Our robotics teaching lab needs a modular self-assembling drone swarm: single-propeller modules that drive on the floor, join up and fly as one.
Students will use it to test distributed control on shapes of their own choosing, indoors, over a smooth flat floor in a netted space.

1. We need five arrays a year, each of six modules. Parts and bought items should cost no more than EUR 600 a module, with any tooling written off in the first year.
2. Any side of any module must join any side of any other. The array must hold together in flight when one module gives full thrust while the rest hover. It must come apart by hand, without tools.
3. On the floor each module must drive in any direction, sideways included, and turn on the spot. It must reach 0.3 m/s with its propeller unpowered.
4. Six docked modules must fit in 850 x 850 mm. No module may weigh more than 280 g ready to fly.
5. Each module must give at least 1.3 times its own weight in thrust. A module need not fly alone.
6. The array must run for 0.08 h at 300 W in all. Our balancing chargers take 11.1 V lithium packs, which must come out without tools.
7. The array must hold its height up to 0.7 m without outside help.
8. Each module must exchange data with every docked neighbour, and with the operator by radio.
9. One module in each array carries three 19 mm reflective balls with 4 mm bores for our tracking cameras. The three distances between them must differ by at least 20 mm.
10. When modules bump, only their frames may touch; propellers stay inside. A switch must cut the propeller's supply without help from software.

---

**What flight and docking ask**

1. *Lift.* At the 280 g limit a module weighs 0.28 × 9.81 = 2.75 N, so it needs 3.6 N of thrust. I aim for 3.9 N and expect about 2.45 N of weight.
2. *Pull between modules.* A module at full thrust beside hovering neighbours pushes up with 3.9 − 2.45 = 1.45 N. Over 125 mm from its centre to the face, that bends the joint by 0.18 N m.
3. *Energy.* 300 W for 0.08 h is 24 Wh, or 4 Wh a module.

**A hexagon round one large propeller**

4. *Pitch.* Hexagons pack without gaps and give six docking faces. At 250 mm pitch, six modules cover about 765 x 722 mm, lobes included.
5. *Propeller.* A 190 mm three-blade propeller fits inside posts whose inner faces stand at 99 mm radius, 4 mm outside the tips. Ideal hovering power at 280 g is 2.75^1.5 / √(2 × 1.2 × 0.0284) = 17.5 W. A 150 mm propeller would need 22 W and so a heavier pack.
6. *Hands.* Three propellers turn each way, so their torques cancel. Left and right ones share one motor and adapter; a drive pin takes the torque, so the screw holds for either hand.

**Sides that fit any other side**

7. *Shape.* Each side is an S of two arcs, 7.5 mm out and 7.5 mm in. Turned half round it is the same curve, so any side nests in any other and the lobes carry level shear. Straight sides would leave that to friction.
8. *Hold.* Four N52 block magnets a face, two in each rail level, pull an estimated 2.8 N each through two thin walls: 11 N a face. With the levels 54 mm apart, a face resists 2 × 2.8 × 0.054 = 0.30 N m, against the 0.18 N m asked. Driven latches would hold harder, but add six actuators to a 280 g module.
9. *Contact.* Each side falls back 0.3 mm toward its middle, so modules meet near their magnets. The pockets are rectangular, so a block can't turn while its glue sets.

**Driving sideways into a dock**

10. *Layout.* Two driven wheels and a caster can't move sideways into a face. Three wheels at 120 degrees, with free rollers on their rims, can move any way.
11. *Wheel.* Each is 36 mm across, with eight acetal beads strung on a hoop of spring wire between two sintered discs. A double row would roll more smoothly, but doubles the 144 rollers in an array. With one row the wheel sinks about 0.6 mm between rollers, which I accept.
12. *Speed.* A 6 mm gearmotor with 136:1 planetary gearing turns a 12-tooth pinion and 26-tooth gear. At 415 / 2.17, about 190 rpm, the rim runs at 0.36 m/s, or 0.35 m/s once the rollers' play is taken up.
13. *Force.* The rated 0.014 N m gives 0.014 / 0.018 = 0.8 N a wheel. Rolling drag at a tenth of the module's weight is under 0.3 N in all.
14. *Mounting.* Axle and gearmotor sit in one small bearer, in two bores reamed in one jig at 9.5 mm centres. A bridge carries the axle's outer end.

**A light frame that holds the rotor steady**

15. *Structure.* Two levels of 3 x 4 mm rails, six posts and a 200 mm bore ring carry everything. Three struts, 3 mm wide and 7 mm high, join the ring to the motor's hub. Laid flat they would be over five times softer in upright bending and block more air.
16. *Strength.* If each strut acted as a plain cantilever, 1.3 N × 94.5 mm on a rounded section of about 21 mm³ gives 6 MPa, low for sintered PA12, which breaks at some 45 MPa. Whirl speed, an estimated 13,000 rpm against 8,800 rpm, settles the depth and must be tested.
17. *Process.* A mould at an assumed EUR 15,000, over 30 frames, would take EUR 500 of the EUR 600 allowed. So the cage is sintered in PA12 in one piece, lying flat, which puts rails, ring and struts within the layers.

**Motor, pack and their thin margin**

18. *Motor.* The bought outrunner turns 1300 rpm/V. At 8,800 rpm and 0.055 N m it takes 7.9 A and needs 8800 / 1300 + 7.9 × 0.3 = 9.1 V. I expect 9.7 V from the loaded pack. That is 72 W, within its 75 W burst rating but above the continuous 55 W, so full thrust is for bursts.
19. *Pack.* 500 mAh at 11.1 V is 5.55 Wh, or 4.44 Wh with a fifth of the charge kept. 400 mAh would give 3.55 Wh, short of the 4 Wh needed. A thicker pack would stick out of the docking side, so this one is taller, 29 mm against 23 mm, and its plug sits above it on a taller power board. The hub is only 17.5 mm above the floor and the pack's thinnest side is 21 mm, so it can't go underneath. It rests on the lower rails outside the ring, held by a releasable tie, and pulls the module's balance to one side; the array's control must trim that.

**Sensing and leads round a spinning disc**

20. *Links.* An infrared transceiver looks out of the middle of each face, its lenses 2 mm from the neighbour's. A printed loop stands 0.5 mm proud and takes the knocks.
21. *Height.* A bought range finder under the hub reads 10 to 80 cm. The heads of its screws stand 1 mm below its lenses as feet for hard landings.
22. *Boards.* Power, main and radio boards stand upright outside the ring, clear of the air stream. A 28-way flat cable joins main and radio boards and bows about 4 mm clear of one wheel.
23. *Leads.* Motor and range finder leads run along one strut, under ties. Keyed plugs serve pack, speed controller and motor.
24. *Balls.* One cage in each array has pegs for the tracking balls on three of its posts. Taken in pairs, these stand 60, 120 and 180 degrees apart, so the three distances differ.

**Making**

- Sintered PA12: cages, bearers, bridges, wheel discs. No moulds.
- Turned: aluminium adapters and acetal rollers. Brass pinions and acetal gears are turned, then hobbed.
- Rolled spring wire: roller hoops.
- Etched and reflowed FR4: five kinds of board.
- Bought: motors, propellers, packs, speed controllers, range finders, magnets, plugs, screws.

**Assembly and service**

1. Glue in the magnets, one polarity at a time: north outward in bulges, inward in hollows.
2. Build each wheel and drive aside. Fit the encoder board, then the drive from below, then the bridge.
3. Screw on the flight motor, the range finder, the infrared boards and the upright boards. Fit the flat cable.
4. Fit the speed controller, motor plugs and pack, and tie the leads.
5. Fit adapter and propeller. Then plug in the pack, with the switch off. On one module in each array, glue on the three balls.

For charging, open the pack's tie and pull its plug. A wheel drive comes out downward once its bridge, its motor's plug and two screws are off.

**Check against the brief**

1. Cost: not costed; all parts and bought items have to be priced against the EUR 600 before release. Sintering without moulds, one basic frame and bought drives serve it.
2. Docking: any side fits any other, met, as all six share one curve and one order of poles. Hold in flight, 0.30 against 0.18 N m a face, or about 0.23 N m with the pack on the joint's side; upright shear, an estimated 2.8 N of friction against 1.45 N; and parting by hand: to be tested.
3. Driving: 0.35 m/s in any direction against 0.3 m/s, met by calculation; three wheels driven alike turn the module on the spot; grip to be tested. The propeller is to have its own supply switch, so that the wheels can run without it.
4. Size: met for the shape drawn, 765 x 722 mm against 850 x 850 mm. Mass: adding up the pieces gives about 250 g a module, 260 g with the balls, and so 1,510 g an array; to be weighed.
5. Thrust: 3.9 / 2.75 = 1.4 times the heaviest allowed weight; to be tested.
6. Running time: a lithium pack should keep a fifth of its charge, which leaves 0.8 × 6 × 0.5 × 11.1 = 26.6 Wh against 24 Wh at nominal voltage. Under load the packs must average 24 / 2.4 = 10 V, and I expect 9.7 V at full thrust, so this isn't shown: to be measured at 50 W a module. If it falls short, the pack needs more capacity. Packs of 400 mAh would save about 10 g a module, but leave only 21.3 Wh. Tool-free pack: met, by a releasable tie and a plug pulled by hand.
7. Height: the sensor covers 0.7 m; holding it is to be tested. Below 10 cm the accelerometer must carry the height on.
8. Data links, infrared to each neighbour and radio to the operator: to be tested.
9. Balls: met, with distances of about 102, 178 and 206 mm, which differ by at least 28 mm against 20 mm.
10. Propeller inside the frame: met, tips at 95 mm radius within posts at 99 mm. Bumps at odd angles: to be tested. Supply switch: planned on the power board to work without software, but not in the model yet; to be drawn, then tested.

Trade-offs I accept: a lone module lifts but can't stay upright. I don't accept that one which comes loose tips over with its propeller driven: its controller opens the propeller's supply once it tilts further than an array does in flight. That angle has to be tested before release, on a tethered module first, as a false trip costs a docked module its thrust. The wheels can't undock, since even three at their 1.7 N peak fall short of 11 N; a hand parts the modules, and a hard landing may. Full thrust has only about half a volt in reserve, so it fades as the pack empties. That stays open: 3.6 N must still be there at the 10.5 V at which the array lands, or the motor or pack must change.

design.py (build123d, millimetres) builds the pieces and their assembly, and ends with product, the parts list, where each made piece names the folder of its shop programs. Its other words: bodies: what moves as one, the first standing still; joins: how the copies of a body hold; joints: a tree, each at 0 in the pose drawn; flexible: thin and springy; couples: gears, screws, belts and cables; rolls: how it runs on the floor; cables: drawn only; order: each copy with the way it comes from, and how far; show: about six seconds of the product at work; along: threaded on before the wire is fixed; yearly: how many are made in a year; spec: the ratings, loads, sizes and flows of such a product; drives: what moves each axis; balances: it walks, flies, swims or balances. Part 1 of 2:

FILE: design.py
"""Six single-rotor modules that drive together, dock and fly as one.

A bay is a module's frame turned by an angle: u (x) points outward, v (y) runs anticlockwise round the rim, z is up.
"""
import functools
import math

from build123d import *


# The array: name, direction from the middle, turn of the module, hand (1 anticlockwise), angle of the first blade
PITCH = 250
MODULES = [
    ("middle", None, -60, 1, 116),
    ("right", 0, 0, -1, 109),
    ("rear", 60, 60, -1, 53),
    ("rear left", 120, 0, 1, 23),
    ("left", 180, 0, -1, 56),
    ("front", 300, 0, 1, 53),
]
FACES = range(0, 360, 60)
WHEEL_BAYS = (30, 150, 270)

# Cage
APOTHEM = PITCH / 2
HALF_SIDE = APOTHEM * math.tan(math.radians(30))
LOBE, DOCK_RELIEF = 7.5, 0.3  # a side falls back so far toward its middle, so that the modules meet at their magnets
LOBE_R = (HALF_SIDE**2 / 4 + LOBE**2) / (2 * LOBE)
RAIL_W, RAIL_H, RAIL_EDGE = 3, 4, 1.2
RAIL_LEVELS = (4, 58)
ARCH_R = 125.3
RIB = ((121, 30), (125.8, 60))
EYELET_ANGLE, EYELET_BACK = 16, 4.2  # from the crown of a lobe; behind the docking face
EYELET_D, EYELET_HOLE, EYELET_BLEND, EYELET_EDGE = 8.2, 3.4, 1.5, 0.5
# A pair of magnets pulls 2.8 N through two walls. So a face holds 11 N, 2.8 N of upright shear by friction, and 0.3 N m of bending,
# where a module at full thrust asks 1.45 N and 0.18 N m of the two or more faces that hold it.
MAGNET, MAGNET_WALL, GLUE_PLAY = (4, 6, 3), 0.85, 0.2  # poled along its first size
POST_R, POST_D, POST_Z0, POST_Z1 = 102, 5.5, 3, 63
RING_R, RING_W, RING_H, RING_Z = 101.5, 3, 5, 19
RING_BOTTOM, RING_TOP = RING_Z - RING_H / 2, RING_Z + RING_H / 2
HUB_D, HUB_T, HUB_TOP, HUB_BLEND = 23, 3, 24.5, 2.5
STRUT_W, STRUT_H = 3, 7  # so deep that the rotor's whirl speed, some 13,000 rpm in flight, lies well above full speed
STRUT_BOTTOM, STRUT_Z = HUB_TOP - STRUT_H, HUB_TOP - STRUT_H / 2
BOSS_D = 4.6
MARKERS = ((180, 72), (240, 80), (0, 100))  # post, height of the ball
BALL_D, BALL_SEAT, STEM_D, PEG_D, PEG_L = 19, 9, 5.4, 3.8, 5  # the peg suits a ball with a 4 mm bore

# Thread-forming screws: diameter, length
TINY, BOARD_SCREW, BRIDGE_SCREW, SENSOR_SCREW = (1.6, 6), (2, 6), (2, 8), (2.5, 18)
PILOT = {TINY: 1.25, BOARD_SCREW: 1.6, BRIDGE_SCREW: 1.6, SENSOR_SCREW: 2}
M2_CLEAR = 2.3

# Flight motor, from the underside of its base
MOTOR_D, MOTOR_H, BASE_T, BELL_Z = 21, 18.5, 3.5, 4
MOTOR_PCD, MOTOR_SCREW_ANGLES, MOTOR_SPIGOT = 14, (90, 210, 330), 8.4
STATOR_D, STATOR_Z, STATOR_L, SLOTS, POLES, AIR_GAP = 17, 6, 8, 12, 14, 0.2
TOOTH_W, POLE_T = 1.5, 0.8  # teeth of 0.35 mm electrical steel, magnets of N42SH
SHAFT_D, SHAFT_TOP, SHAFT_FLAT = 3, 23.3, 1.2
BEARING_D, BEARING_W, BEARING_LEVELS = 7, 3, (-1, 12.5)  # 683 bearings
CLIP_T, CLIP_GROOVE = 0.6, 2.3

# Propeller and its adapter
ADAPTER_Z = HUB_TOP + MOTOR_H
FLANGE_D, FLANGE_T, SPIGOT_D, SPIGOT_L = 14, 5, 4.95, 5.7  # the spigot suits the usual 5 mm propeller bore
DRIVE_PIN_D, DRIVE_PIN_L, DRIVE_PIN_R, DRIVE_PIN_HOLE = 2, 8, 4.8, 2.03
PROP_SCREW_D = SET_SCREW_D = 3
PROP_Z = ADAPTER_Z + FLANGE_T
PROP_HUB_D, PROP_HUB_H, PROP_BORE, PROP_RECESS_D, PROP_SEAT = 18, 10, 5, 9, 6
PROP_PITCH, ROOT_ANGLE = 90, 27
BLADE_EDGE = 0.4
BLADE = [  # radius, width seen from above, sweep back, thickness
    (4, 14.4, 0, 2.8), (16, 15.4, 0, 2.4), (29, 16, 0, 2), (42, 15.6, 0, 1.7), (55, 14.4, 0, 1.4),
    (68, 12.6, 0, 1.2), (80, 10.4, 0.1, 1), (89, 7.6, 0.6, 0.8), (95, 3.6, 1.6, 0.6),
]

# Wheel drive, in its bay
WHEEL_U, WHEEL_R = 111, 18
ROLLERS, ROLLER_D, ROLLER_W, ROLLER_EDGE = 8, 6.2, 6, 0.6
ROLLER_BORE, HOOP_WIRE, HOOP_GAP, HOOP_PLAY = 1.6, 0.8, 6, 0.2  # the rollers are beads on a hoop of wire, whose ends stand so many degrees apart
ROLLER_CIRCLE = WHEEL_R - ROLLER_D / 2
DISC_D, DISC_T, ROLLER_PLAY, LEAD_IN = 33, 3, 0.3, 0.3
DISC_HOLES = ((6.5, 6, 2), (12.8, ROLLERS, 1.5))  # radius, number, diameter
DISC_BOSS_D, DISC_POCKET_D, DISC_WEB = 12, 20, 1  # each disc is hollowed from the parting face
WHEEL_SCREW_D, WHEEL_SCREW_HOLE, WHEEL_SCREW_R, WHEEL_SCREWS = 1.6, 2, 4.1, 3  # holes to ISO 273, coarse
CODE_RING_OD, CODE_RING_ID, CODE_RING_T, CODE_POLES = 20, 17, 1, 8
GEAR_MODULE, GEAR_TEETH, PINION_TEETH, SHIFT, BACKLASH = 0.5, 26, 12, 0.3, 0.08
GEAR_W, SLEEVE_D, SLEEVE_L, GEAR_BORE = 4.3, 4.4, 7.8, 2.05
PINION_W, PINION_GAP, PINION_BORE, PINION_FLAT, PINION_LEAD_IN = 3, 0.8, 2.03, 0.72, 0.3
AXLE_D, AXLE_L, AXLE_U, AXLE_PRESS, AXLE_HOLE, AXLE_PLAY = 2, 18, 100.5, 1.97, 2.05, 0.3
GEAR_U = WHEEL_U - DISC_T - GEAR_W
THRUST_D, THRUST_IN, THRUST_OUT = 4.4, GEAR_U - 0.2, GEAR_U + GEAR_W + SLEEVE_L + 0.3  # the bosses that the wheel floats between
GEARMOTOR_D, GEARMOTOR_L, GEARMOTOR_BORE = 6, 19, 6.03
OUTPUT_D, OUTPUT_FLAT = 2, 0.7  # a D shaft, 1.7 over the flat
GEARMOTOR_Z = WHEEL_R - GEAR_MODULE * (GEAR_TEETH + PINION_TEETH) / 2
BEARER_U0, BEARER_U1, BEARER_W, BEARER_TOP, BEARER_PLAY, CRADLE_D = 94.5, 103, 7, 21, 0.1, 9
BEARER_FOOT, BEARER_FOOT_T, BEARER_SCREW_U, BEARER_SCREW_V = 18.6, 3, 97.3, 6.8
STOP_W, STOP_T = 3, 2  # the finger behind the gearmotor
LUG_V, LUG_D, LUG_U = 24, 5.5, 113
BRIDGE_U, BRIDGE_T, BRIDGE_H, BRIDGE_BOW, FOOT, FOOT_T = 116.5, 3, 5.5, 2, 7.5, 4.5
FOOT_SLOT = 1  # along the bridge, for the scatter of the lugs' distance

# Range finder, on the hole pattern of Sharp's GP2Y0A21
SENSOR_Z, SENSOR_HOLES, SENSOR_BOSS_D, EAR_T, LENS_DEPTH = STRUT_BOTTOM, 37, 6, 1.5, 13.5
SPACER_D, SPACER_BORE, SPACER_L = 5, 2.7, 11  # sets the screws' heads 1 lower than the lenses, as the hub's feet in a hard landing

# Battery and speed controller: bay, inner face, underside, size along u, v and z
BATTERY_BAY, BATTERY_U, BATTERY_Z, BATTERY = 89, 103.5, RAIL_LEVELS[0] + RAIL_H, (21, 42, 29)
CELLS, BALANCE_PLUG, BALANCE_Z = 3, (4.1, 7.5, 12.3), 23  # a JST XH plug, tucked under the tie
ESC_BAY, ESC_U, ESC_Z, ESC = 47, 104, RING_TOP, (6, 20, 17)
TIE_W, TIE_T, STRUT_TIES, LOOM_TIE = 2.5, 0.9, (35, 76), 8  # two ties along strut 1, the outer round the motor's plug, and the bay of one on the ring

# Upright boards: bay, size, height of the centre, screws and plain rests along v; x runs along v, y up, the top side faces out
BOARD_U, BOARD_T, BOARD_CORNER, BOARD_HOLE = 108, 1, 1.5, 2.2
BOARDS = {
    "main": dict(bay=324, size=(54, 34), z=26, screws=(-16, 16), rests=()),
    "radio": dict(bay=196, size=(36, 34), z=26, screws=(4.5, 14), rests=(-12,)),
    "power": dict(bay=70, size=(25, 38), z=28, screws=(-8, 8), rests=()),
}
SOCKET_IN, SOCKET_AXIS = 3.4, 1.5  # JST SH, side entry: centre from the edge, wires above the board
SOCKETS = {  # edge (1 at +x), y, side (1 outside)
    "main": {"wheel 1": (1, 11.5, -1), "power": (1, 1, -1), "range": (1, -13, -1),
             "link 60": (1, 8, 1), "link 0": (1, -1, 1), "throttle": (1, -9, 1), "link 300": (-1, 6, -1)},
    "radio": {"wheel 2": (-1, 11.5, -1), "link 120": (-1, 2.5, -1), "link 180": (-1, 11, 1), "wheel 3": (1, 11.5, -1), "link 240": (1, 2.5, -1)},
    "power": {"main": (-1, -1, -1)},
}
POWER_CORES = {"red": -2, "black": 0}
FLAT_ENDS = {"radio": 1, "main": -1}  # the edge that takes the flat cable
FLAT_W, FLAT_T, FLAT_Y, FLAT_RISE = 14.5, 0.3, 6.8, 0.9  # 28 ways at 0.5 mm
FLAT_R, FLAT_WAIST = 119, 114.7  # outside wheel 3, and behind the infrared links
FLAT_SOCKET, FLAT_SOCKET_IN, FLAT_GRIP = (5.6, 18.1, 2), 0.5, 3.5  # Hirose FH12
HEADERS = {"Battery": (-0.5, 13.5), "Controller": (-7.5, 7.5)}  # on the power board, inside and outside
HEADER_L, HEADER_PITCH, HEADER_RISE = 4, 2.54, 2  # for Deans Micro plugs
PLUG_L, PLUG_T, PLUG_RIM, CONTACT_D, CONTACT_L = 13, 3.6, 1.9, 1, 3.5
MOTOR_PLUG_U, MOTOR_PLUG_W = 72, 2 * (HEADER_PITCH + PLUG_RIM)

# Infrared boards stand in holders on the posts' stalks, encoder boards on the ring at the struts' ends; both face out
THIN_BOARD_T, THIN_BOARD_HOLE = 0.8, 1.8
LINK_U, LINK_SIZE, LINK_PLAY = 119.2, (12, 12), 0.2
LINK_SOCKET = (-1.6, 2)  # on the back, with its mouth toward -x
LINK_Z = RING_BOTTOM + LINK_SIZE[1] / 2
TRANSCEIVER, TRANSCEIVER_Y, LENS_D, LENS_PITCH, LENS_H = (9.7, 4.7, 4), 2.3, 3.2, 5.4, 0.9  # Vishay's TFDU4101, looking up from its board
STALK_W, HOLDER_T, HOLDER_LIP = 4, 1.6, 1.2
GUARD, GUARD_T, GUARD_U, GUARD_EYE = (13.5, 7.5), 2.8, 120.8, 2.4  # the holder's upright loop: height and depth
ENCODER_SIZE, ENCODER_SCREW_Y, ENCODER_MOTOR_Y = (17, 14), -1.5, -3.4
ENCODER_U, ENCODER_Z, TONGUE_W = RING_R - 0.8, RING_TOP + ENCODER_SIZE[1] / 2, 4.4

UP = (Align.CENTER, Align.CENTER, Align.MIN)
DOWN = (Align.CENTER, Align.CENTER, Align.MAX)
FLIP = Rot(180, 0, 0)


def bay(angle):
    return Rot(0, 0, angle)


def at(angle, u, v=0, z=0):
    return Vector(u, v, z).rotate(Axis.Z, angle)


def outward(u, v=0, z=0, angle=0):
    """The plane that faces out of a bay: x along v, y up."""
    return Plane(at(angle, u, v, z), x_dir=at(angle, 0, 1), z_dir=at(angle, 1))


def sharp_corners(face):
    """The vertices at which an outline kinks."""
    corners = []
    for wire in face.wires():
        edges = wire.order_edges()
        corners += [b.vertices().sort_by_distance(b @ 0)[0] for a, b in zip(edges, edges[1:] + edges[:1]) if (a % 1).get_angle(b % 0) > 5]
    return corners


# ---------------------------------------------------------------- cage

def eyelet_places():
    """The middle of each eyelet, with x out of the docking face toward its mate: first on the six bulges, then in the six hollows."""
    spot = Vector(LOBE - LOBE_R, HALF_SIDE / 2) + at(EYELET_ANGLE, LOBE_R)
    return [bay(a) * Pos(Vector(APOTHEM, 0) + spot * side) * bay(EYELET_ANGLE) * Pos(-EYELET_BACK, 0) for side in (1, -1) for a in FACES]


MAGNET_SEAT = Pos(EYELET_BACK - MAGNET_WALL - (MAGNET[0] + GLUE_PLAY) / 2, 0, MAGNET[2])


def magnet_pocket():
    """Open below, with a lead-in at its ends. The block goes in only with its poles square to the face, and can't turn while the glue sets."""
    half, depth = (MAGNET[1] + GLUE_PLAY) / 2, MAGNET[2]
    with BuildPart() as p:
        with BuildSketch(Plane.YZ):
            Polygon((0, 0), (0, -depth), (half + LEAD_IN, -depth), (half, LEAD_IN - depth), (half, 0), align=None)
            mirror(about=Plane.YZ)
        extrude(amount=(MAGNET[0] + GLUE_PLAY) / 2, both=True)
    return p.part


def docking_outline():
    """Six sides, each an S of two arcs, so that any side nests in any other."""
    with BuildSketch() as outline:
        with BuildLine():
            for a in FACES:
                for side in (-1, 1):
                    ThreePointArc(at(a, APOTHEM - DOCK_RELIEF), at(a, APOTHEM - DOCK_RELIEF / 2 + side * LOBE, side * HALF_SIDE / 2), at(a, APOTHEM, side * HALF_SIDE))
        make_face()
    return outline.sketch


def at_eyelet(shape):
    return any(shape.distance_to(place.position) < EYELET_BACK + DOCK_RELIEF for place in eyelet_places())


def rail_plan():
    """The docking sides with the round eyelets blended into them, and the arches and ribs that spring from the posts."""
    outline = docking_outline()
    with BuildSketch() as plan:
        add(outline)
        offset(amount=-RAIL_W, kind=Kind.INTERSECTION, mode=Mode.SUBTRACT)
        with Locations(*eyelet_places()):
            Circle(EYELET_D / 2)
        for a in FACES:
            SlotArc(Edge.make_three_point_arc(at(a, POST_R), at(a + 30, ARCH_R), at(a + 60, POST_R)), RAIL_W)
            SlotArc(Edge.make_three_point_arc(at(a, POST_R), *(at(a, *p) for p in RIB)), RAIL_W)
        add(outline, mode=Mode.INTERSECT)
        fillet(plan.face().outer_wire().vertices().sort_by_distance((0, 0))[-6:], 2)
        fillet(list(filter(at_eyelet, sharp_corners(plan.face()))), EYELET_BLEND)
        fillet(sharp_corners(plan.face()), 0.3)
    return plan.sketch


def rail_layer():
    """One level of rails. Each eyelet takes its magnet from below, and shows it through the hole in its roof."""
    with BuildPart() as layer:
        extrude(rail_plan(), amount=RAIL_H)
        fillet(layer.faces().sort_by(Axis.Z)[-1].edges(), RAIL_EDGE)
        for by_magnet, radius in ((False, RAIL_EDGE), (True, EYELET_EDGE)):  # the lower edges that pass a pocket leave its wall whole
            fillet([e for wire in layer.faces().sort_by(Axis.Z)[0].wires() if at_eyelet(wire) == by_magnet for e in wire.edges()], radius)
        with Locations(*(place * MAGNET_SEAT for place in eyelet_places())):
            add(magnet_pocket(), mode=Mode.SUBTRACT)
        with Locations(*eyelet_places()):
            Hole(EYELET_HOLE / 2)
    return layer.part


def spider():
    """The motor's hub, blended into its three struts and the two bosses for the range finder."""
    with BuildPart() as p:
        with BuildSketch(Plane.XY.offset(STRUT_BOTTOM)) as plan:
            Circle(HUB_D / 2)
            with Locations(*map(bay, WHEEL_BAYS)):
                Rectangle(BEARER_SCREW_U, STRUT_W, align=(Align.MIN, Align.CENTER))
            Rectangle(STRUT_W, SENSOR_HOLES)
            with GridLocations(0, SENSOR_HOLES, 1, 2):
                Circle(SENSOR_BOSS_D / 2)
            fillet([v for v in sharp_corners(plan.face()) if math.hypot(v.X, v.Y) < SENSOR_HOLES], HUB_BLEND)
        extrude(amount=STRUT_H)
        fillet([e for e in p.edges().filter_by(Plane.XY) if e.center().length < BEARER_U0], RAIL_EDGE)
        with Locations((0, 0, HUB_TOP)):
            CounterSinkHole(MOTOR_SPIGOT / 2 + 0.1, MOTOR_SPIGOT / 2 + 0.4, counter_sink_angle=90)
            with Locations(*(at(a, MOTOR_PCD / 2) for a in MOTOR_SCREW_ANGLES)):
                Hole(M2_CLEAR / 2)
            with GridLocations(0, SENSOR_HOLES, 1, 2):
                Hole(PILOT[SENSOR_SCREW] / 2)
        with BuildSketch(Plane.XY.offset(HUB_TOP - HUB_T)):  # room for the heads of the motor's screws
            with Locations(*map(bay, MOTOR_SCREW_ANGLES)):
                SlotCenterPoint((MOTOR_PCD / 4, 0), (MOTOR_PCD / 2, 0), BOSS_D)
        extrude(amount=-STRUT_H, mode=Mode.SUBTRACT)
    return p.part


def link_holder():
    """Cradles an infrared board from behind, below and both sides. Its loop stands proud of the lenses, and takes the knocks of docking."""
    half, floor = LINK_SIZE[0] / 2 + LINK_PLAY, RING_BOTTOM - LINK_PLAY
    with BuildPart() as guard:
        with BuildSketch(Plane.XZ.offset(-half)):
            with Locations((GUARD_U, LINK_Z)):
                SlotOverall(*GUARD, rotation=90)
                Circle(GUARD_EYE / 2, mode=Mode.SUBTRACT)
        extrude(amount=-GUARD_T)
        fillet([e for face in guard.faces().filter_by(Plane.XZ) for e in face.outer_wire().edges()], 0.8)
    with BuildPart() as p:
        with BuildSketch(outward(LINK_U - HOLDER_T, 0, RING_Z + STALK_W / 2)):
            RectangleRounded(2 * (half + HOLDER_LIP), RING_Z + STALK_W / 2 - floor + HOLDER_LIP, HOLDER_LIP - LINK_PLAY, align=(Align.CENTER, Align.MAX))
        extrude(amount=HOLDER_T + 2 * THIN_BOARD_T)
        with Locations(outward(LINK_U, 0, floor)):
            Box(2 * half, LINK_SIZE[1], LINK_SIZE[1], align=(Align.CENTER, Align.MIN, Align.MIN), mode=Mode.SUBTRACT)
        add(guard.part)
    return p.part


def post():
    """A post with the stalk and holder for its infrared board."""
    holder = link_holder()
    with BuildPart() as p:
        with Locations((POST_R, 0, POST_Z0)):
            Cylinder(POST_D / 2, POST_Z1 - POST_Z0, align=UP)
        fillet(p.edges().filter_by(GeomType.CIRCLE), 0.9)
        with BuildSketch(outward(POST_R, 0, RING_Z)):
            RectangleRounded(STALK_W, STALK_W, RAIL_EDGE)
        extrude(amount=LINK_U - HOLDER_T - POST_R)
        add(holder)
        with Locations(outward(LINK_U, 0, RING_Z)):
            Cylinder(PILOT[TINY] / 2, TINY[1], align=DOWN, mode=Mode.SUBTRACT)
    return p.part


def wheel_mount():
    """At a strut's end: the pad for the wheel bearer, the encoder's tongue and the bridge's lugs."""
    with BuildPart() as p:
        with BuildSketch(Plane.XY.offset(RING_BOTTOM)):
            Polygon((BEARER_U0, 0), (BEARER_U0, BEARER_FOOT / 2), (AXLE_U, BEARER_FOOT / 2 + 6), (RING_R, 0), align=None)
            mirror(about=Plane.XZ)
        extrude(amount=RING_H)
        with BuildSketch(outward(ENCODER_U, 0, RING_Z)):
            RectangleRounded(TONGUE_W, ENCODER_Z + ENCODER_SCREW_Y + TONGUE_W / 2 - RING_Z, 2, align=(Align.CENTER, Align.MIN))
        extrude(amount=THIN_BOARD_T - TINY[1] - 0.2)
        for v in (-LUG_V, LUG_V):
            start = math.sqrt(RING_R**2 - v**2)
            with BuildSketch(outward(start - 0.3, v, WHEEL_R)):
                Circle(LUG_D / 2)
            extrude(amount=LUG_U - start + 0.3)
        chamfer(p.edges().filter_by(GeomType.CIRCLE).group_by(Axis.X)[-1], LEAD_IN)
    return p.part


def wheel_mount_holes():
    """The notch that locates the bearer, and the screws' pilots."""
    with BuildPart() as p:
        with Locations((AXLE_U - BEARER_PLAY, 0, RING_TOP)):
            Box(2 * RING_W, BEARER_W + 2 * BEARER_PLAY, 2 * RING_H, align=(Align.MIN, Align.CENTER, Align.MAX))
        with Locations(*((BEARER_SCREW_U, v, RING_Z) for v in (-BEARER_SCREW_V, BEARER_SCREW_V))):
            Cylinder(PILOT[BRIDGE_SCREW] / 2, 2 * RING_H)
        with Locations(outward(ENCODER_U, 0, ENCODER_Z + ENCODER_SCREW_Y)):
            Cylinder(PILOT[TINY] / 2, TINY[1], align=DOWN)
        with Locations(*(outward(LUG_U, v, WHEEL_R) for v in (-LUG_V, LUG_V))):
            Cylinder(PILOT[BRIDGE_SCREW] / 2, BRIDGE_SCREW[1] - 2, align=DOWN)
    return p.part


@functools.cache
def make_cage():
    layer, hub = rail_layer(), spider()
    with BuildPart() as cage:
        with BuildSketch(Plane.XZ):
            with Locations((RING_R, RING_Z)):
                RectangleRounded(RING_W, RING_H, RAIL_EDGE)
        revolve(axis=Axis.Z)
        with Locations(*map(bay, WHEEL_BAYS)):
            add(wheel_mount())
        add(hub)

        # Seats for the battery, the speed controller and the upright boards
        with BuildSketch(outward(BATTERY_U, 0, RING_Z, BATTERY_BAY)):
            RectangleRounded(26, RING_H - 1, 1)
        extrude(amount=-3)
        with BuildSketch(outward(RING_R, 0, RING_Z, ESC_BAY)):
            Rectangle(5, RING_H)
        extrude(amount=ESC_U + ESC[0] - 1 - RING_R)
        with BuildSketch(outward(ESC_U, 0, ESC_Z, ESC_BAY)):
            RectangleRounded(6, 8, 1, align=(Align.CENTER, Align.MIN))
        extrude(amount=-1.6)
        for b in BOARDS.values():
            for v in b["screws"] + b["rests"]:
                with BuildSketch(outward(BOARD_U, v, RING_Z, b["bay"])):
                    Circle(BOSS_D / 2)
                extrude(amount=math.sqrt(RING_R**2 - v**2) - BOARD_U)
            with Locations(*(outward(BOARD_U, v, RING_Z, b["bay"]) for v in b["screws"])):
                Cylinder(PILOT[BOARD_SCREW] / 2, BOARD_SCREW[1], align=DOWN, mode=Mode.SUBTRACT)
        with Locations(*map(bay, WHEEL_BAYS)):
            add(wheel_mount_holes(), mode=Mode.SUBTRACT)

        with Locations(*map(bay, FACES)):
            add(post())
        with Locations(*((0, 0, z) for z in RAIL_LEVELS)):
            add(layer)
    return cage.part


def make_marker_cage():
    """The middle module's cage: three of its posts carry the tracking balls, two of them on stems."""
    with BuildPart() as stems:
        for face, z in MARKERS:
            with Locations(at(face, POST_R, 0, z - BALL_SEAT)):
                if z - BALL_SEAT > POST_Z1:
                    Cylinder(STEM_D / 2, z - BALL_SEAT - POST_Z1 + 0.6, align=DOWN)
                Cylinder(PEG_D / 2, PEG_L, align=UP)
    with BuildPart() as cage:
        add([make_cage(), stems.part])
    return cage.part


def make_marker_ball():
    with BuildPart() as p:
        Sphere(BALL_D / 2)
        split(bisect_by=Plane.XY.offset(-BALL_SEAT))
        with Locations((0, 0, -BALL_SEAT)):
            Cylinder((PEG_D + GLUE_PLAY) / 2, PEG_L + 1, align=UP, mode=Mode.SUBTRACT)
    return p.part


def make_docking_magnet():
    with BuildPart() as p:
        Box(*MAGNET, align=DOWN)
    return p.part


# ---------------------------------------------------------------- flight drive

def make_motor_base():
    with BuildPart() as p:
        Cylinder(MOTOR_D / 2, BASE_T, align=UP)
        chamfer(p.edges().filter_by(GeomType.CIRCLE), 0.4)
        with Locations((0, 0, BEARING_LEVELS[0])):
            Cylinder(MOTOR_SPIGOT / 2, BEARING_LEVELS[1] + BEARING_W - BEARING_LEVELS[0], align=UP)
        Hole(BEARING_D / 2 - 0.5)
        with Locations(*((0, 0, z) for z in BEARING_LEVELS)):
            Cylinder(BEARING_D / 2, BEARING_W, align=UP, mode=Mode.SUBTRACT)
        with Locations(*(at(a, MOTOR_PCD / 2) for a in MOTOR_SCREW_ANGLES)):
            Hole(1)
        with BuildSketch():
            for a in MOTOR_SCREW_ANGLES:
                SlotArc(Edge.make_three_point_arc(*(at(a + k, MOTOR_PCD / 2) for k in (38, 60, 82))), 3)
        extrude(amount=BASE_T, mode=Mode.SUBTRACT)
    return p.part


def make_motor_stator():
    with BuildPart() as p:
        with BuildSketch():
            Circle(STATOR_D / 2)
            Circle(STATOR_D / 2 - 0.7, mode=Mode.SUBTRACT)
            with PolarLocations(STATOR_D / 2, SLOTS, 180 / SLOTS):
                Rectangle(2, 0.9, mode=Mode.SUBTRACT)
            with PolarLocations(6.5, SLOTS):
                Rectangle(3.4, TOOTH_W)
            Circle(5.1)
            Circle(MOTOR_SPIGOT / 2, mode=Mode.SUBTRACT)
        extrude(amount=STATOR_L)
    return p.part


def make_motor_winding():
    """Twelve coils, one round each tooth, and the ring of wire that links them."""
    with BuildPart() as p:
        for k in range(SLOTS):
            with BuildSketch(outward(5.2, 0, STATOR_L / 2, k * 360 / SLOTS)):
                SlotOverall(STATOR_L + 2.8, 2.6, rotation=90)
                Rectangle(TOOTH_W, STATOR_L, mode=Mode.SUBTRACT)
            extrude(amount=2.4)
        with Locations((0, 0, -1.6)):
            Cylinder(6.6, 0.8, align=UP)
            Cylinder(5.6, 0.8, align=UP, mode=Mode.SUBTRACT)
    return p.part


def make_motor_bell():
    """The vented bell with its fourteen magnets."""
    r, bore, roof = MOTOR_D / 2, STATOR_D / 2 + AIR_GAP + POLE_T, BEARING_LEVELS[1] + BEARING_W + 0.6
    with BuildPart() as p:
        with BuildSketch(Plane.XZ):
            Polygon((bore, BELL_Z), (r, BELL_Z), (r, roof), (7, MOTOR_H), (SHAFT_D / 2, MOTOR_H), (SHAFT_D / 2, roof - 0.6),
                    (2.1, roof - 0.6), (2.1, roof), (4, roof), (5, roof + 1), (7, roof + 1), (bore, roof - 0.6), align=None)
        revolve(axis=Axis.Z)
        with BuildSketch(Plane.XY.offset(STATOR_Z - 0.5)):
            Circle(bore)
            Circle(STATOR_D / 2 + AIR_GAP, mode=Mode.SUBTRACT)
            with PolarLocations(bore, POLES):
                Rectangle(3, 0.9, mode=Mode.SUBTRACT)
        extrude(amount=STATOR_L + 1)
        with BuildSketch(Plane.XY.offset(roof - 0.4)):
            for a in FACES:
                SlotArc(Edge.make_three_point_arc(*(at(a + k, 7.7) for k in (-11, 0, 11))), 3.2)
        extrude(amount=4, mode=Mode.SUBTRACT)
    return p.part


def make_motor_shaft():
    groove = BEARING_LEVELS[0] - CLIP_T - 0.05
    with BuildPart() as p:
        with Locations((0, 0, groove - 0.8)):
            Cylinder(SHAFT_D / 2, SHAFT_TOP - groove + 0.8, align=UP)
        chamfer(p.edges().filter_by(GeomType.CIRCLE), 0.2)
        with BuildSketch(Plane.XY.offset(groove)):
            Circle(SHAFT_D)
            Circle(CLIP_GROOVE / 2, mode=Mode.SUBTRACT)
        extrude(amount=CLIP_T + 0.05, mode=Mode.SUBTRACT)
        with Locations((-SHAFT_FLAT, 0, MOTOR_H + 0.5)):
            Box(1, SHAFT_D, SHAFT_TOP, align=(Align.MAX, Align.CENTER, Align.MIN), mode=Mode.SUBTRACT)
    return p.part


def make_propeller_adapter():
    with BuildPart() as p:
        Cylinder(FLANGE_D / 2, FLANGE_T, align=UP)
        Cylinder(SPIGOT_D / 2, FLANGE_T + SPIGOT_L, align=UP)
        rims = p.edges().filter_by(GeomType.CIRCLE)
        chamfer(rims.group_by(SortBy.RADIUS)[-1] + rims.group_by(Axis.Z)[-1], 0.3)
        Hole(SHAFT_D / 2)  # reamed for the shaft below, tapped M3 above
        Cone(SHAFT_D / 2 + 0.3, SHAFT_D / 2, 0.3, align=UP, mode=Mode.SUBTRACT)
        with Locations((DRIVE_PIN_R, 0)):
            Hole(DRIVE_PIN_HOLE / 2)
        with Locations(outward(0, 0, FLANGE_T / 2)):
            Cylinder(SET_SCREW_D / 2, FLANGE_D, align=DOWN, mode=Mode.SUBTRACT)
    return p.part


def blade_section(r, width, sweep, thickness):
    """A cambered section at its pitch angle; the leading edge is at +y."""
    angle = min(math.degrees(math.atan(PROP_PITCH / (2 * math.pi * r))), ROOT_ANGLE)
    half, edge = width / math.cos(math.radians(angle)) / 2, BLADE_EDGE / 2
    camber = half * 0.04
    with BuildSketch(outward(r, -sweep, PROP_HUB_H / 2 - thickness / 10).rotated((angle, 0, 0))) as section:
        with BuildLine():
            Spline((-half, edge), (half * 0.25, thickness - edge + camber), (half - edge, edge))
            ThreePointArc((half - edge, edge), (half, -0.05), (half - edge, -edge - 0.1))
            Spline((half - edge, -edge - 0.1), (0, camber - edge), (-half, -edge))
            Line((-half, -edge), (-half, edge))
        make_face()
    return section.sketch


@functools.cache
def make_left_propeller():
    """Turns anticlockwise, seen from above."""
    with BuildPart() as blade:
        loft([blade_section(*row) for row in BLADE])
    with BuildPart() as p:
        Cylinder(PROP_HUB_D / 2, PROP_HUB_H, align=UP)
        fillet(p.edges().filter_by(GeomType.CIRCLE).sort_by(Axis.Z)[-1], 0.6)
        with PolarLocations(0, 3):
            add(blade.part)
        with Locations((0, 0, PROP_HUB_H)):
            CounterBoreHole(PROP_BORE / 2, PROP_RECESS_D / 2, PROP_HUB_H - PROP_SEAT)
        Cone(PROP_BORE / 2 + 0.5, PROP_BORE / 2, 0.5, align=UP, mode=Mode.SUBTRACT)
        with Locations((DRIVE_PIN_R, 0)):
            Cylinder(DRIVE_PIN_D / 2 + 0.15, DRIVE_PIN_L - FLANGE_T + 0.5, align=UP, mode=Mode.SUBTRACT)
    return p.part


def make_right_propeller():
    with BuildPart() as p:
        add(make_left_propeller())
        mirror(about=Plane.XZ, mode=Mode.REPLACE)
    return p.part


# ---------------------------------------------------------------- wheel drive

def tip_diameter(teeth, shift):
    return GEAR_MODULE * (teeth + 2 + 2 * shift)


def involute_gear(teeth, shift):
    """Involute teeth of 20 degrees, the first on the x axis."""
    pressure, pitch_r, tip = math.radians(20), GEAR_MODULE * teeth / 2, tip_diameter(teeth, shift) / 2
    base, root = pitch_r * math.cos(pressure), tip - 2.25 * GEAR_MODULE
    thickness = GEAR_MODULE * (math.pi / 2 + 2 * shift * math.tan(pressure)) - BACKLASH

    def half(r):
        roll = math.acos(min(base / r, 1))
        return math.degrees(thickness / (2 * pitch_r) + math.tan(pressure) - pressure - math.tan(roll) + roll)

    with BuildSketch() as outline:
        with BuildLine():
            for k in range(teeth):
                a, step = k * 360 / teeth, 360 / teeth
                for side in (-1, 1):
                    ThreePointArc(*(at(a + side * half(r), r) for r in (root, (root + tip) / 2, tip)))
                ThreePointArc(at(a - half(tip), tip), at(a, tip), at(a + half(tip), tip))
                ThreePointArc(at(a + half(root), root), at(a + step / 2, root), at(a + step - half(root), root))
        make_face()
    return outline.sketch


def make_wheel_gear():
    """Gear and plain bearing in one; its sleeve centres the two discs."""
    with BuildPart() as p:
        extrude(involute_gear(GEAR_TEETH, -SHIFT), amount=GEAR_W)
        Cylinder(SLEEVE_D / 2, GEAR_W + SLEEVE_L, align=UP)
        chamfer(p.edges().group_by(Axis.Z)[-1], 0.3)
        Hole(GEAR_BORE / 2)
        with PolarLocations(WHEEL_SCREW_R, WHEEL_SCREWS):
            Hole(WHEEL_SCREW_D / 2)
    return p.part


def make_pinion():
    mouth = PINION_BORE / 2 + PINION_LEAD_IN
    with BuildPart() as p:
        extrude(involute_gear(PINION_TEETH, SHIFT), amount=PINION_W)
        with BuildSketch():
            Circle(PINION_BORE / 2)
            with Locations((PINION_FLAT, 0)):
                Rectangle(PINION_BORE, PINION_BORE, align=(Align.MIN, Align.CENTER), mode=Mode.SUBTRACT)
        extrude(amount=PINION_W, mode=Mode.SUBTRACT)
        Cone(mouth, 0, mouth, align=UP, mode=Mode.SUBTRACT)
    return p.part


def roller_seats():
    """Where each roller lies in the wheel, its axis along the rim."""
    return [bay(k * 360 / ROLLERS) * Pos(ROLLER_CIRCLE, 0) * Rot(90, 0, 0) for k in range(ROLLERS)]


def hoop(d, gap, gap_at):
    """A ring of round section on the rollers' circle, open by so many degrees."""
    with BuildPart() as p:
        with BuildSketch(Plane.XZ.rotated((0, 0, gap_at + gap / 2))):
            with Locations((ROLLER_CIRCLE, 0)):
                Circle(d / 2)
        revolve(axis=Axis.Z, revolution_arc=360 - gap)
    return p.part


def make_roller_hoop():
    """Its ends lie midway between two rollers; they are sprung apart to thread the rollers on."""
    return hoop(HOOP_WIRE, HOOP_GAP, 180 / ROLLERS)


def wheel_disc(pocket_depth, side):
    """Half of the wheel, from the parting face up: for each roller a notch with a lead-in, and half the hoop's groove.
    A land between the hoop's ends keeps it from creeping round."""
    notch = (ROLLER_D + ROLLER_BORE - HOOP_WIRE + 2 * ROLLER_PLAY, ROLLER_W + 2 * ROLLER_PLAY)
    groove = hoop(HOOP_WIRE + HOOP_PLAY, HOOP_GAP - 2, side * 180 / ROLLERS)
    with BuildPart() as p:
        Cylinder(DISC_D / 2, DISC_T, align=UP)
        chamfer(p.edges().filter_by(GeomType.CIRCLE).sort_by(Axis.Z)[-1], 0.8)
        with PolarLocations(ROLLER_CIRCLE, ROLLERS):
            Box(*notch, 3 * DISC_T, mode=Mode.SUBTRACT)
        with BuildSketch():
            with PolarLocations(ROLLER_CIRCLE, ROLLERS):
                Rectangle(*(size + 2 * LEAD_IN for size in notch))
        extrude(amount=LEAD_IN, taper=45, mode=Mode.SUBTRACT)
        add(groove, mode=Mode.SUBTRACT)
        with BuildSketch():
            Circle(DISC_POCKET_D / 2)
            Circle(DISC_BOSS_D / 2, mode=Mode.SUBTRACT)
        extrude(amount=pocket_depth, mode=Mode.SUBTRACT)
        Hole(SLEEVE_D / 2 + 0.1)
        with PolarLocations(WHEEL_SCREW_R, WHEEL_SCREWS):
            Hole(WHEEL_SCREW_HOLE / 2)
        for radius, count, d in DISC_HOLES:
            with PolarLocations(radius, count, 180 / count):
                Hole(d / 2)
    return p.part


def make_outer_disc():
    return wheel_disc(DISC_T - DISC_WEB, 1)


def make_inner_disc():
    with BuildPart() as p:
        add(wheel_disc(DISC_T - DISC_WEB - CODE_RING_T, -1))
        with BuildSketch(Plane.XY.offset(DISC_T)):  # seat of the encoder ring
            Circle((CODE_RING_OD + GLUE_PLAY) / 2)
            Circle((CODE_RING_ID - GLUE_PLAY) / 2, mode=Mode.SUBTRACT)
        extrude(amount=-CODE_RING_T, mode=Mode.SUBTRACT)
    return p.part


def make_roller():
    """A bead that hangs loose on the curved wire and rolls round it; its notch keeps it in its place. Its tread is crowned to the wheel's circle."""
    with BuildPart() as p:
        with BuildSketch(Plane.XZ) as profile:
            Rectangle(ROLLER_D, ROLLER_W, align=(Align.MIN, Align.CENTER))
            with Locations((-ROLLER_CIRCLE, 0)):
                Circle(WHEEL_R, mode=Mode.INTERSECT)
            fillet(profile.vertices().group_by(Axis.X)[1], ROLLER_EDGE)
        revolve(axis=Axis.Z)
        Hole(ROLLER_BORE / 2)
    return p.part


def make_wheel_bearer():
    """Holds axle and gearmotor at the gears' centre distance, in two reamed bores. Its head stands in the ring's notch,
    its foot is screwed under the pad, and a finger stops the gearmotor at its depth."""
    rear, finger_top = BEARER_U1 - GEARMOTOR_L, GEARMOTOR_Z + GEARMOTOR_D / 2 + 0.5 + STOP_T
    with BuildPart() as p:
        with BuildSketch(Plane.XZ):
            Polygon((BEARER_U0, GEARMOTOR_Z), (BEARER_U1, GEARMOTOR_Z), (BEARER_U1, BEARER_TOP), (AXLE_U, BEARER_TOP), (AXLE_U, RING_BOTTOM), (BEARER_U0, RING_BOTTOM), align=None)
        extrude(amount=BEARER_W / 2, both=True)
        chamfer(p.edges().group_by(Axis.Z)[-1], 0.5)
        with BuildSketch(Plane.XY.offset(RING_BOTTOM)):
            with Locations((BEARER_U0, 0)):
                RectangleRounded(AXLE_U - BEARER_U0, BEARER_FOOT, 1.5, align=(Align.MIN, Align.CENTER))
        extrude(amount=-BEARER_FOOT_T)
        with BuildSketch(Plane.XZ):
            with Locations((rear - STOP_T, finger_top)):
                Rectangle(BEARER_U0 - rear + STOP_T, STOP_T, align=(Align.MIN, Align.MAX))
                Rectangle(STOP_T, 2 * STOP_T, align=(Align.MIN, Align.MAX))
        extrude(amount=STOP_W / 2, both=True)
        with Locations(outward(BEARER_U1, 0, GEARMOTOR_Z)):
            Cylinder(CRADLE_D / 2, BEARER_U1 - BEARER_U0, align=DOWN)
            CounterSinkHole(GEARMOTOR_BORE / 2, GEARMOTOR_BORE / 2 + LEAD_IN, BEARER_U1 - BEARER_U0 + 1, counter_sink_angle=90)
        with Locations(outward(THRUST_IN, 0, WHEEL_R)):
            Cylinder(THRUST_D / 2, THRUST_IN - BEARER_U1, align=DOWN)
            CounterSinkHole(AXLE_PRESS / 2, AXLE_PRESS / 2 + LEAD_IN, counter_sink_angle=90)
        with Locations(*((BEARER_SCREW_U, v, RING_BOTTOM) for v in (-BEARER_SCREW_V, BEARER_SCREW_V))):
            Hole(M2_CLEAR / 2)
    return p.part


def make_wheel_bridge():
    """Carries the axle's outer end and the wheel's outward thrust. One foot fits over its lug; the other straddles its lug, and has a slot for its screw."""
    span, middle = LUG_V - FOOT / 2 + 1.5, BRIDGE_U + BRIDGE_T / 2
    with BuildPart() as p:
        with BuildSketch():
            SlotArc(Edge.make_three_point_arc((middle - BRIDGE_BOW, -span + 1), (middle, 0), (middle - BRIDGE_BOW, span - 1)), BRIDGE_T)
        extrude(amount=BRIDGE_H / 2, both=True)
        fillet(p.edges().filter_by(Plane.XY), 1)
        with BuildSketch(outward(BRIDGE_U)):
            with GridLocations(2 * LUG_V, 0, 2, 1):
                RectangleRounded(FOOT, FOOT, 1.5)
        extrude(amount=-FOOT_T)
        with Locations(outward(BRIDGE_U - 0.1)):
            Cylinder(BRIDGE_H / 2 + 0.5, BRIDGE_T + 0.9, align=UP)
        with Locations(outward(THRUST_OUT)):
            Cylinder(THRUST_D / 2, BRIDGE_T, align=UP)
            Cylinder(AXLE_HOLE / 2, AXLE_U + AXLE_L + AXLE_PLAY - THRUST_OUT, align=UP, mode=Mode.SUBTRACT)
            Cone(AXLE_HOLE / 2 + LEAD_IN, AXLE_HOLE / 2, LEAD_IN, align=UP, mode=Mode.SUBTRACT)
        with Locations(outward(LUG_U, -LUG_V)):
            Cylinder(LUG_D / 2 + 0.1, FOOT_T, align=DOWN, mode=Mode.SUBTRACT)
            Cylinder(M2_CLEAR / 2, FOOT_T, align=UP, mode=Mode.SUBTRACT)
        with Locations(outward(LUG_U, LUG_V)):
            Box(FOOT, LUG_D + 0.2, FOOT_T, align=DOWN, mode=Mode.SUBTRACT)
        with BuildSketch(outward(LUG_U, LUG_V)):
            SlotCenterToCenter(FOOT_SLOT, M2_CLEAR)
        extrude(amount=FOOT_T, mode=Mode.SUBTRACT)
    return p.part


def make_gearmotor():
    with BuildPart() as p:
        Cylinder(GEARMOTOR_D / 2, GEARMOTOR_L, align=DOWN)
        chamfer(p.edges().filter_by(GeomType.CIRCLE), 0.3)
        with BuildSketch(Plane.XY.offset(2 - GEARMOTOR_L)):  # seam of the brush cap
            Circle(GEARMOTOR_D)
            Circle(GEARMOTOR_D / 2 - 0.2, mode=Mode.SUBTRACT)
        extrude(amount=0.3, mode=Mode.SUBTRACT)
        Cylinder(OUTPUT_D / 2 + 0.02, 4, align=DOWN, mode=Mode.SUBTRACT)
    return p.part


def make_gearmotor_output():
    with BuildPart() as p:
        with Locations((0, 0, -3.9)):
            Cylinder(OUTPUT_D / 2, 3.9 + PINION_GAP + PINION_W, align=UP)
        chamfer(p.edges().filter_by(GeomType.CIRCLE), 0.2)
        with Locations((OUTPUT_FLAT, 0, PINION_GAP + PINION_LEAD_IN)):
            Box(OUTPUT_D, OUTPUT_D, PINION_W, align=(Align.MIN, Align.CENTER, Align.MIN), mode=Mode.SUBTRACT)
    return p.part


# ---------------------------------------------------------------- boards and bought electrics

def bare_board(size, thickness, holes, hole_d):
    with BuildPart() as p:
        with BuildSketch():
            RectangleRounded(*size, BOARD_CORNER)
            with Locations(*holes):
                Circle(hole_d / 2, mode=Mode.SUBTRACT)
        extrude(amount=thickness)
    return p.part


def board_holes(name):
    return [(v, RING_Z - BOARDS[name]["z"]) for v in BOARDS[name]["screws"]]


def make_main_board():
    return bare_board(BOARDS["main"]["size"], BOARD_T, board_holes("main"), BOARD_HOLE)


def make_radio_board():
    return bare_board(BOARDS["radio"]["size"], BOARD_T, board_holes("radio"), BOARD_HOLE)


def make_power_board():
    return bare_board(BOARDS["power"]["size"], BOARD_T, board_holes("power"), BOARD_HOLE)


def make_infrared_board():
    return bare_board(LINK_SIZE, THIN_BOARD_T, [(0, RING_Z - LINK_Z)], THIN_BOARD_HOLE)


def make_transceiver():
    """A black block with the lenses of emitter and receiver side by side, so that each faces its opposite in the neighbour."""
    width, height, depth = TRANSCEIVER
    with BuildPart() as p:
        Box(width, height, depth - LENS_H, align=UP)
        chamfer(p.edges().group_by(Axis.Z)[-1], 0.3)
        with BuildSketch(Plane.XZ):
            with BuildLine():
                dome = TangentArc((0, depth), (LENS_D / 2, depth - LENS_H), tangent=(1, 0))
                Polyline(dome @ 1, (0, depth - LENS_H), dome @ 0)
            make_face()
        lens = revolve(axis=Axis.Z, mode=Mode.PRIVATE)
        with GridLocations(LENS_PITCH, 0, 2, 1):
            add(lens)
    return p.part


def make_encoder_board():
    return bare_board(ENCODER_SIZE, THIN_BOARD_T, [(0, ENCODER_SCREW_Y)], THIN_BOARD_HOLE)


def make_flat_socket():
    """The mouth is at x = 0 and faces +x."""
    with BuildPart() as p:
        Box(*FLAT_SOCKET, align=(Align.MAX, Align.CENTER, Align.MIN))
        chamfer(p.edges().filter_by(Axis.Y).group_by(Axis.Z)[-1], 0.4)
        with Locations((0, 0, FLAT_RISE)):
            Box(2 * FLAT_GRIP, FLAT_W + 0.1, FLAT_T, mode=Mode.SUBTRACT)
    return p.part


def flat_way():
    """From the radio board to the main board. Its own spring bows it outward, 4 clear of wheel 3, and the infrared holders keep it in."""
    def end(name, inset):
        b = BOARDS[name]
        return at(b["bay"], BOARD_U + BOARD_T + FLAT_RISE, FLAT_ENDS[name] * (b["size"][0] / 2 - inset))

    with BuildLine(mode=Mode.PRIVATE) as line:
        first = Line(end("radio", FLAT_SOCKET_IN + FLAT_GRIP), end("radio", -1))
        last = Line(end("main", -1), end("main", FLAT_SOCKET_IN + FLAT_GRIP))
        Spline(first @ 1, at(218, FLAT_WAIST - 1), at(240, FLAT_WAIST), at(263, FLAT_R), at(277, FLAT_R), at(299, FLAT_WAIST), last @ 0, tangents=(first % 1, last % 0))
    return line.wire()


def make_flat_cable():
    line = flat_way()
    with BuildPart() as p:
        with BuildSketch():
            trace(line.edges(), line_width=FLAT_T)
        extrude(amount=FLAT_W / 2, both=True)
    return p.part


def make_battery():
    """Three pouch cells in a sleeve, which sinks in between them."""
    with BuildPart() as p:
        Box(*BATTERY, align=(Align.MIN, Align.CENTER, Align.MIN))
        fillet(p.edges().filter_by(Axis.Y), 1.2)
        chamfer(p.edges().filter_by(Plane.XZ), 0.5)
        with Locations(*((k * BATTERY[0] / CELLS, 0, z) for k in range(1, CELLS) for z in (0, BATTERY[2]))):
            Box(0.6, BATTERY[1], 0.6, rotation=(0, 45, 0), mode=Mode.SUBTRACT)
    return p.part


def make_balance_plug():
    with BuildPart() as p:
        Box(*BALANCE_PLUG, align=(Align.MIN, Align.CENTER, Align.CENTER))
        chamfer(p.edges().filter_by(Axis.Y), 0.6)
        with Locations(*((BALANCE_PLUG[0] / 2, BALANCE_PLUG[1] / 2, z) for z in balance_ways())):
            Box(1, 4, 1, mode=Mode.SUBTRACT)
    return p.part


def balance_ways():
    return [2.5 * (k - CELLS / 2) for k in range(CELLS + 1)]


def make_header():
    """Faces +x with a pin for plus and a socket for minus, so that the plug fits one way only."""
    with BuildPart() as p:
        with Locations((HEADER_L, 0)):
            Box(HEADER_L + 1.2, 2 * HEADER_PITCH, PLUG_T, align=(Align.MAX, Align.CENTER, Align.MIN))
        with Locations(outward(HEADER_L, -HEADER_PITCH / 2, HEADER_RISE)):
            Cylinder(CONTACT_D / 2, CONTACT_L, align=UP)
        with Locations(outward(HEADER_L, HEADER_PITCH / 2, HEADER_RISE)):
            Cylinder(CONTACT_D / 2 - 0.01, CONTACT_L + 0.5, align=DOWN, mode=Mode.SUBTRACT)
    return p.part

def micro_plug(*contacts):
    """A Deans Micro plug that faces -x; its mix of pins and sockets keys it."""
    with BuildPart() as p:
        Box(PLUG_L, (len(contacts) - 1) * HEADER_PITCH + 2 * PLUG_RIM, PLUG_T, align=(Align.MIN, Align.CENTER, Align.CENTER))
        chamfer(p.edges().filter_by(Axis.X), 0.6)
        with Locations(*((x, 0, PLUG_T / 2) for x in (9.5, 11, 12.5))):
            Box(0.6, 4, 0.6)
        for k, contact in enumerate(contacts):
            with Locations(outward(0, (k - (len(contacts) - 1) / 2) * HEADER_PITCH)):
                if contact == "pin":
                    Cylinder(CONTACT_D / 2, CONTACT_L, align=DOWN)
                else:
                    Cylinder(CONTACT_D / 2 - 0.01, CONTACT_L + 0.5, align=UP, mode=Mode.SUBTRACT)
    return p.part


def make_speed_controller():
    """The capacitor shows through the sleeve on the inner side."""
    with BuildPart() as p:
        Box(*ESC, align=(Align.MIN, Align.CENTER, Align.MIN))
        fillet(p.edges(), 1.2)
        with Locations(outward(0, 5.2, 12.2)):
            Cone(2.4, 3.2, 1.2, align=DOWN)
    return p.part


def make_range_finder():
    """Hangs from its two ears at z = 0 and looks down."""
    with BuildPart() as p:
        with BuildSketch():
            SlotCenterToCenter(SENSOR_HOLES, 7.5, rotation=90)
            with GridLocations(0, SENSOR_HOLES, 1, 2):
                Circle(1.6, mode=Mode.SUBTRACT)
        extrude(amount=-EAR_T)
        Box(13, 29.5, 6.3, align=DOWN)
        Box(8.4, 29.5, 11.5, align=DOWN)
        with Locations((0, -10)):
            Cylinder(3.6, LENS_DEPTH, align=DOWN)
        with Locations((0, 5.5)):
            Box(7.2, 16, LENS_DEPTH, align=DOWN)
    return p.part


def make_range_board():
    """The tongue of the sensor's own board, which carries its socket."""
    with BuildPart() as p:
        with Locations((6.5, 0, -0.5)):
            Box(7.5, 10, 1.2, align=(Align.MIN, Align.CENTER, Align.MAX))
    return p.part


def make_range_socket():
    with BuildPart() as p:
        with Locations((6.5, 0, -1.7)):
            Box(9.5, 10, 4.8, align=(Align.MIN, Align.CENTER, Align.MAX))
        with Locations((16, 0, -4.1)):
            Box(1, 7, 3.2, mode=Mode.SUBTRACT)
    return p.part


def cable_tie(corners, head):
    """A tie drawn tight round the corners (u, z) of what it holds, with its head at one place outside."""
    with BuildPart() as p:
        with BuildSketch(Plane.XZ) as loop:
            Polygon(*corners, align=None)
            held = fillet(loop.vertices(), 0.8)
            offset(amount=TIE_T)
            add(held, mode=Mode.SUBTRACT)
        extrude(amount=TIE_W / 2, both=True)
        with Locations((head[0], 0, head[1] + 0.1)):
            Box(4, 4.2, 3.2, align=UP)
    return p.part


def make_battery_tie():
    """Round the ring, the lower arch, the pack and its balance plug."""
    inside, back, top = RING_R - RING_W / 2 - 0.02, BATTERY_U + BATTERY[0], BATTERY_Z + BATTERY[2]
    plug = [(back + BALANCE_PLUG[0], BALANCE_Z + side * BALANCE_PLUG[2] / 2) for side in (-1, 1)]
    arch = [(ARCH_R + side * RAIL_W / 2, RAIL_LEVELS[0]) for side in (-1, 1)]
    return cable_tie([(inside, RING_BOTTOM + 0.8), (BATTERY_U, BATTERY_Z), *arch, *plug, (back, top), (BATTERY_U, top), (inside, RING_TOP - 0.8)], (back - 3.5, top))


def make_controller_tie():
    inside, back, top = RING_R - RING_W / 2 - 0.02, ESC_U + ESC[0], ESC_Z + ESC[2]
    return cable_tie([(inside, RING_BOTTOM), (back, RING_BOTTOM), (back, top), (ESC_U, top), (inside, RING_TOP - 0.8)], (back - 2.9, top))


def make_lead_tie():
    return cable_tie([(-3.4, RING_BOTTOM), (3.4, RING_BOTTOM), (3.4, RING_TOP), (-3.4, RING_TOP)], (0, RING_TOP))


def make_strut_tie():
    return cable_tie([(-3.4, STRUT_BOTTOM), (3.4, STRUT_BOTTOM), (3.4, HUB_TOP), (-3.4, HUB_TOP)], (0, HUB_TOP))


def make_plug_tie():
    """Round strut 1, the motor's socket on one side of it and the range finder's leads on the other."""
    side, top = STRUT_W / 2 + PLUG_T, STRUT_BOTTOM + MOTOR_PLUG_W
    leads = [(-0.9, HUB_TOP), (-2.9, STRUT_Z + 1.6), (-2.9, STRUT_Z - 1.6), (-0.9, STRUT_BOTTOM)]
    return cable_tie([(side, STRUT_BOTTOM), (side, top), (STRUT_W / 2 + 0.3, top), *leads], (side - PLUG_T / 2, top))


# ---------------------------------------------------------------- standard parts

def pin(d, length):
    """A dowel, from z = 0 up."""
    with BuildPart() as p:
        Cylinder(d / 2, length, align=UP)
        chamfer(p.edges().filter_by(GeomType.CIRCLE), min(d / 10, 0.2))
    return p.part


def ring(outside, bore, height):
    with BuildPart() as p:
        Cylinder(outside / 2, height, align=UP)
        Hole(bore / 2)
    return p.part


def pan_screw(d, length, head_d, head_h, pointed=False):
    with BuildPart() as p:
        Cylinder(head_d / 2, head_h, align=UP)
        fillet(p.edges().sort_by(Axis.Z)[-1], head_h / 2)
        with Locations((0, 0, head_h)):
            Box(d * 1.1, d / 4, head_h * 1.2, mode=Mode.SUBTRACT)
            Box(d / 4, d * 1.1, head_h * 1.2, mode=Mode.SUBTRACT)
        point, tip = (0.8 * d, 0.1 * d) if pointed else (0.12 * d, 0.38 * d)
        Cylinder(d / 2, length - point, align=DOWN)
        with Locations((0, 0, -length)):
            Cone(tip, d / 2, point, align=UP)
    return p.part


def tapping_screw(d, length):
    return pan_screw(d, length, 1.9 * d, 0.83 * d, pointed=True)


def socket_screw(d, length, key, head_d=None):
    """A cap screw, or without a head a set screw."""
    with BuildPart() as p:
        Cylinder(d / 2, length, align=DOWN)
        chamfer(p.edges().sort_by(Axis.Z)[0], 0.12 * d)
        if head_d:
            Cylinder(head_d / 2, d, align=UP)
            chamfer(p.edges().sort_by(Axis.Z)[-1], 0.08 * d)
        with BuildSketch(Plane.XY.offset(d if head_d else 0)):
            RegularPolygon(key / 2, 6, major_radius=False)
        extrude(amount=-0.55 * d, mode=Mode.SUBTRACT)
    return p.part


def make_shaft_clip():
    with BuildPart() as p:
        with BuildSketch():
            Circle(3)
            Circle(CLIP_GROOVE / 2, mode=Mode.SUBTRACT)
            Polygon((0, 0), (4, -3), (4, 3), align=None, mode=Mode.SUBTRACT)
        extrude(amount=CLIP_T)
    return p.part


# ---------------------------------------------------------------- where everything sits

SITES = [Pos(at(way, PITCH) if way is not None else (0, 0, 0)) * bay(turn) for _, way, turn, _, _ in MODULES]
ROTORS = [site * bay(blade - turn) for site, (_, _, turn, _, blade) in zip(SITES, MODULES)]
MOTOR = Pos(0, 0, HUB_TOP)
WHEELS = [outward(WHEEL_U, 0, WHEEL_R, a).location for a in WHEEL_BAYS]
GEARMOTORS = [outward(BEARER_U1, 0, GEARMOTOR_Z, a).location for a in WHEEL_BAYS]
OUTPUTS = [g * bay(90 + 180 / PINION_TEETH) for g in GEARMOTORS]  # a gap of the pinion points at the gear
ENCODERS = [outward(ENCODER_U, 0, ENCODER_Z, a).location for a in WHEEL_BAYS]
LINKS = [outward(LINK_U, 0, LINK_Z, a).location for a in FACES]
UPRIGHT = {name: outward(BOARD_U, 0, b["z"], b["bay"]).location for name, b in BOARDS.items()}
SPUN = [wheel * bay(-90) for wheel in WHEELS]  # a roller stands on the floor, and a tooth of the gear points at the pinion
ROLLER_SEATS = [wheel * seat for wheel in SPUN for seat in roller_seats()]
TINY_SCREWS = [
    *(e * Pos(0, ENCODER_SCREW_Y, THIN_BOARD_T) for e in ENCODERS),
    *(link * Pos(0, RING_Z - LINK_Z, THIN_BOARD_T) for link in LINKS),
]
FLAT_SOCKETS = [UPRIGHT[name] * Pos(edge * (BOARDS[name]["size"][0] / 2 - FLAT_SOCKET_IN), FLAT_Y, BOARD_T) * bay(90 - 90 * edge) for name, edge in FLAT_ENDS.items()]
BATTERY_HEADER = UPRIGHT["power"] * Pos(*HEADERS["Battery"]) * FLIP
ESC_HEADER = UPRIGHT["power"] * Pos(*HEADERS["Controller"], BOARD_T) * bay(180)
BATTERY_PLUG, ESC_PLUG = (header * Pos(HEADER_L, 0, HEADER_RISE) for header in (BATTERY_HEADER, ESC_HEADER))
MOTOR_SOCKET = bay(WHEEL_BAYS[0]) * Pos(MOTOR_PLUG_U, (STRUT_W + PLUG_T) / 2, STRUT_BOTTOM + MOTOR_PLUG_W / 2) * Rot(-90, 0, 0)
MOTOR_PLUG = MOTOR_SOCKET * bay(180)
BALANCE = bay(BATTERY_BAY) * Pos(BATTERY_U + BATTERY[0], 0, BALANCE_Z)
SENSOR_EARS = [Pos(0, side * SENSOR_HOLES / 2, SENSOR_Z - EAR_T) * FLIP for side in (-1, 1)]


def everywhere(piece, *places, frames=SITES):
    """The piece at these places in each module."""
    return [frame * place * piece for frame in frames for place in places]


def handed(hand):
    return [rotor for rotor, module in zip(ROTORS, MODULES) if module[3] == hand]


if __name__ == "__main__":
    assembly = Compound(children=[
        SITES[0] * make_marker_cage(),  # Marker cage-1
        *everywhere(make_cage(), Pos(), frames=SITES[1:]),  # Cage
        *everywhere(make_marker_ball(), *(Pos(at(face, POST_R, 0, z)) for face, z in MARKERS), frames=SITES[:1]),  # Marker ball
        *everywhere(make_docking_magnet(), *(Pos(0, 0, z) * place * MAGNET_SEAT for z in RAIL_LEVELS for place in eyelet_places())),  # Docking magnet
        *everywhere(make_motor_base(), MOTOR),  # Motor base
        *everywhere(make_motor_stator(), MOTOR * Pos(0, 0, STATOR_Z)),  # Motor stator
        *everywhere(make_motor_winding(), MOTOR * Pos(0, 0, STATOR_Z)),  # Motor winding
        *everywhere(ring(BEARING_D, SHAFT_D + 0.04, BEARING_W), *(MOTOR * Pos(0, 0, z) for z in BEARING_LEVELS)),  # Motor bearing
        *everywhere(make_motor_bell(), MOTOR, frames=ROTORS),  # Motor bell
        *everywhere(make_motor_shaft(), MOTOR, frames=ROTORS),  # Motor shaft
        *everywhere(make_shaft_clip(), MOTOR * Pos(0, 0, BEARING_LEVELS[0] - CLIP_T - 0.05), frames=ROTORS),  # Motor clip
        *everywhere(socket_screw(2, 6, 1.5, 3.8), *(Pos(at(a, MOTOR_PCD / 2, 0, HUB_TOP - HUB_T)) * FLIP for a in MOTOR_SCREW_ANGLES)),  # Motor screw
        *everywhere(make_propeller_adapter(), Pos(0, 0, ADAPTER_Z), frames=ROTORS),  # Propeller adapter
        *everywhere(socket_screw(SET_SCREW_D, 5, 1.5), outward(SHAFT_FLAT + 5, 0, ADAPTER_Z + FLANGE_T / 2, 180).location, frames=ROTORS),  # Set screw
        *everywhere(pin(DRIVE_PIN_D, DRIVE_PIN_L), Pos(DRIVE_PIN_R, 0, ADAPTER_Z), frames=ROTORS),  # Drive pin
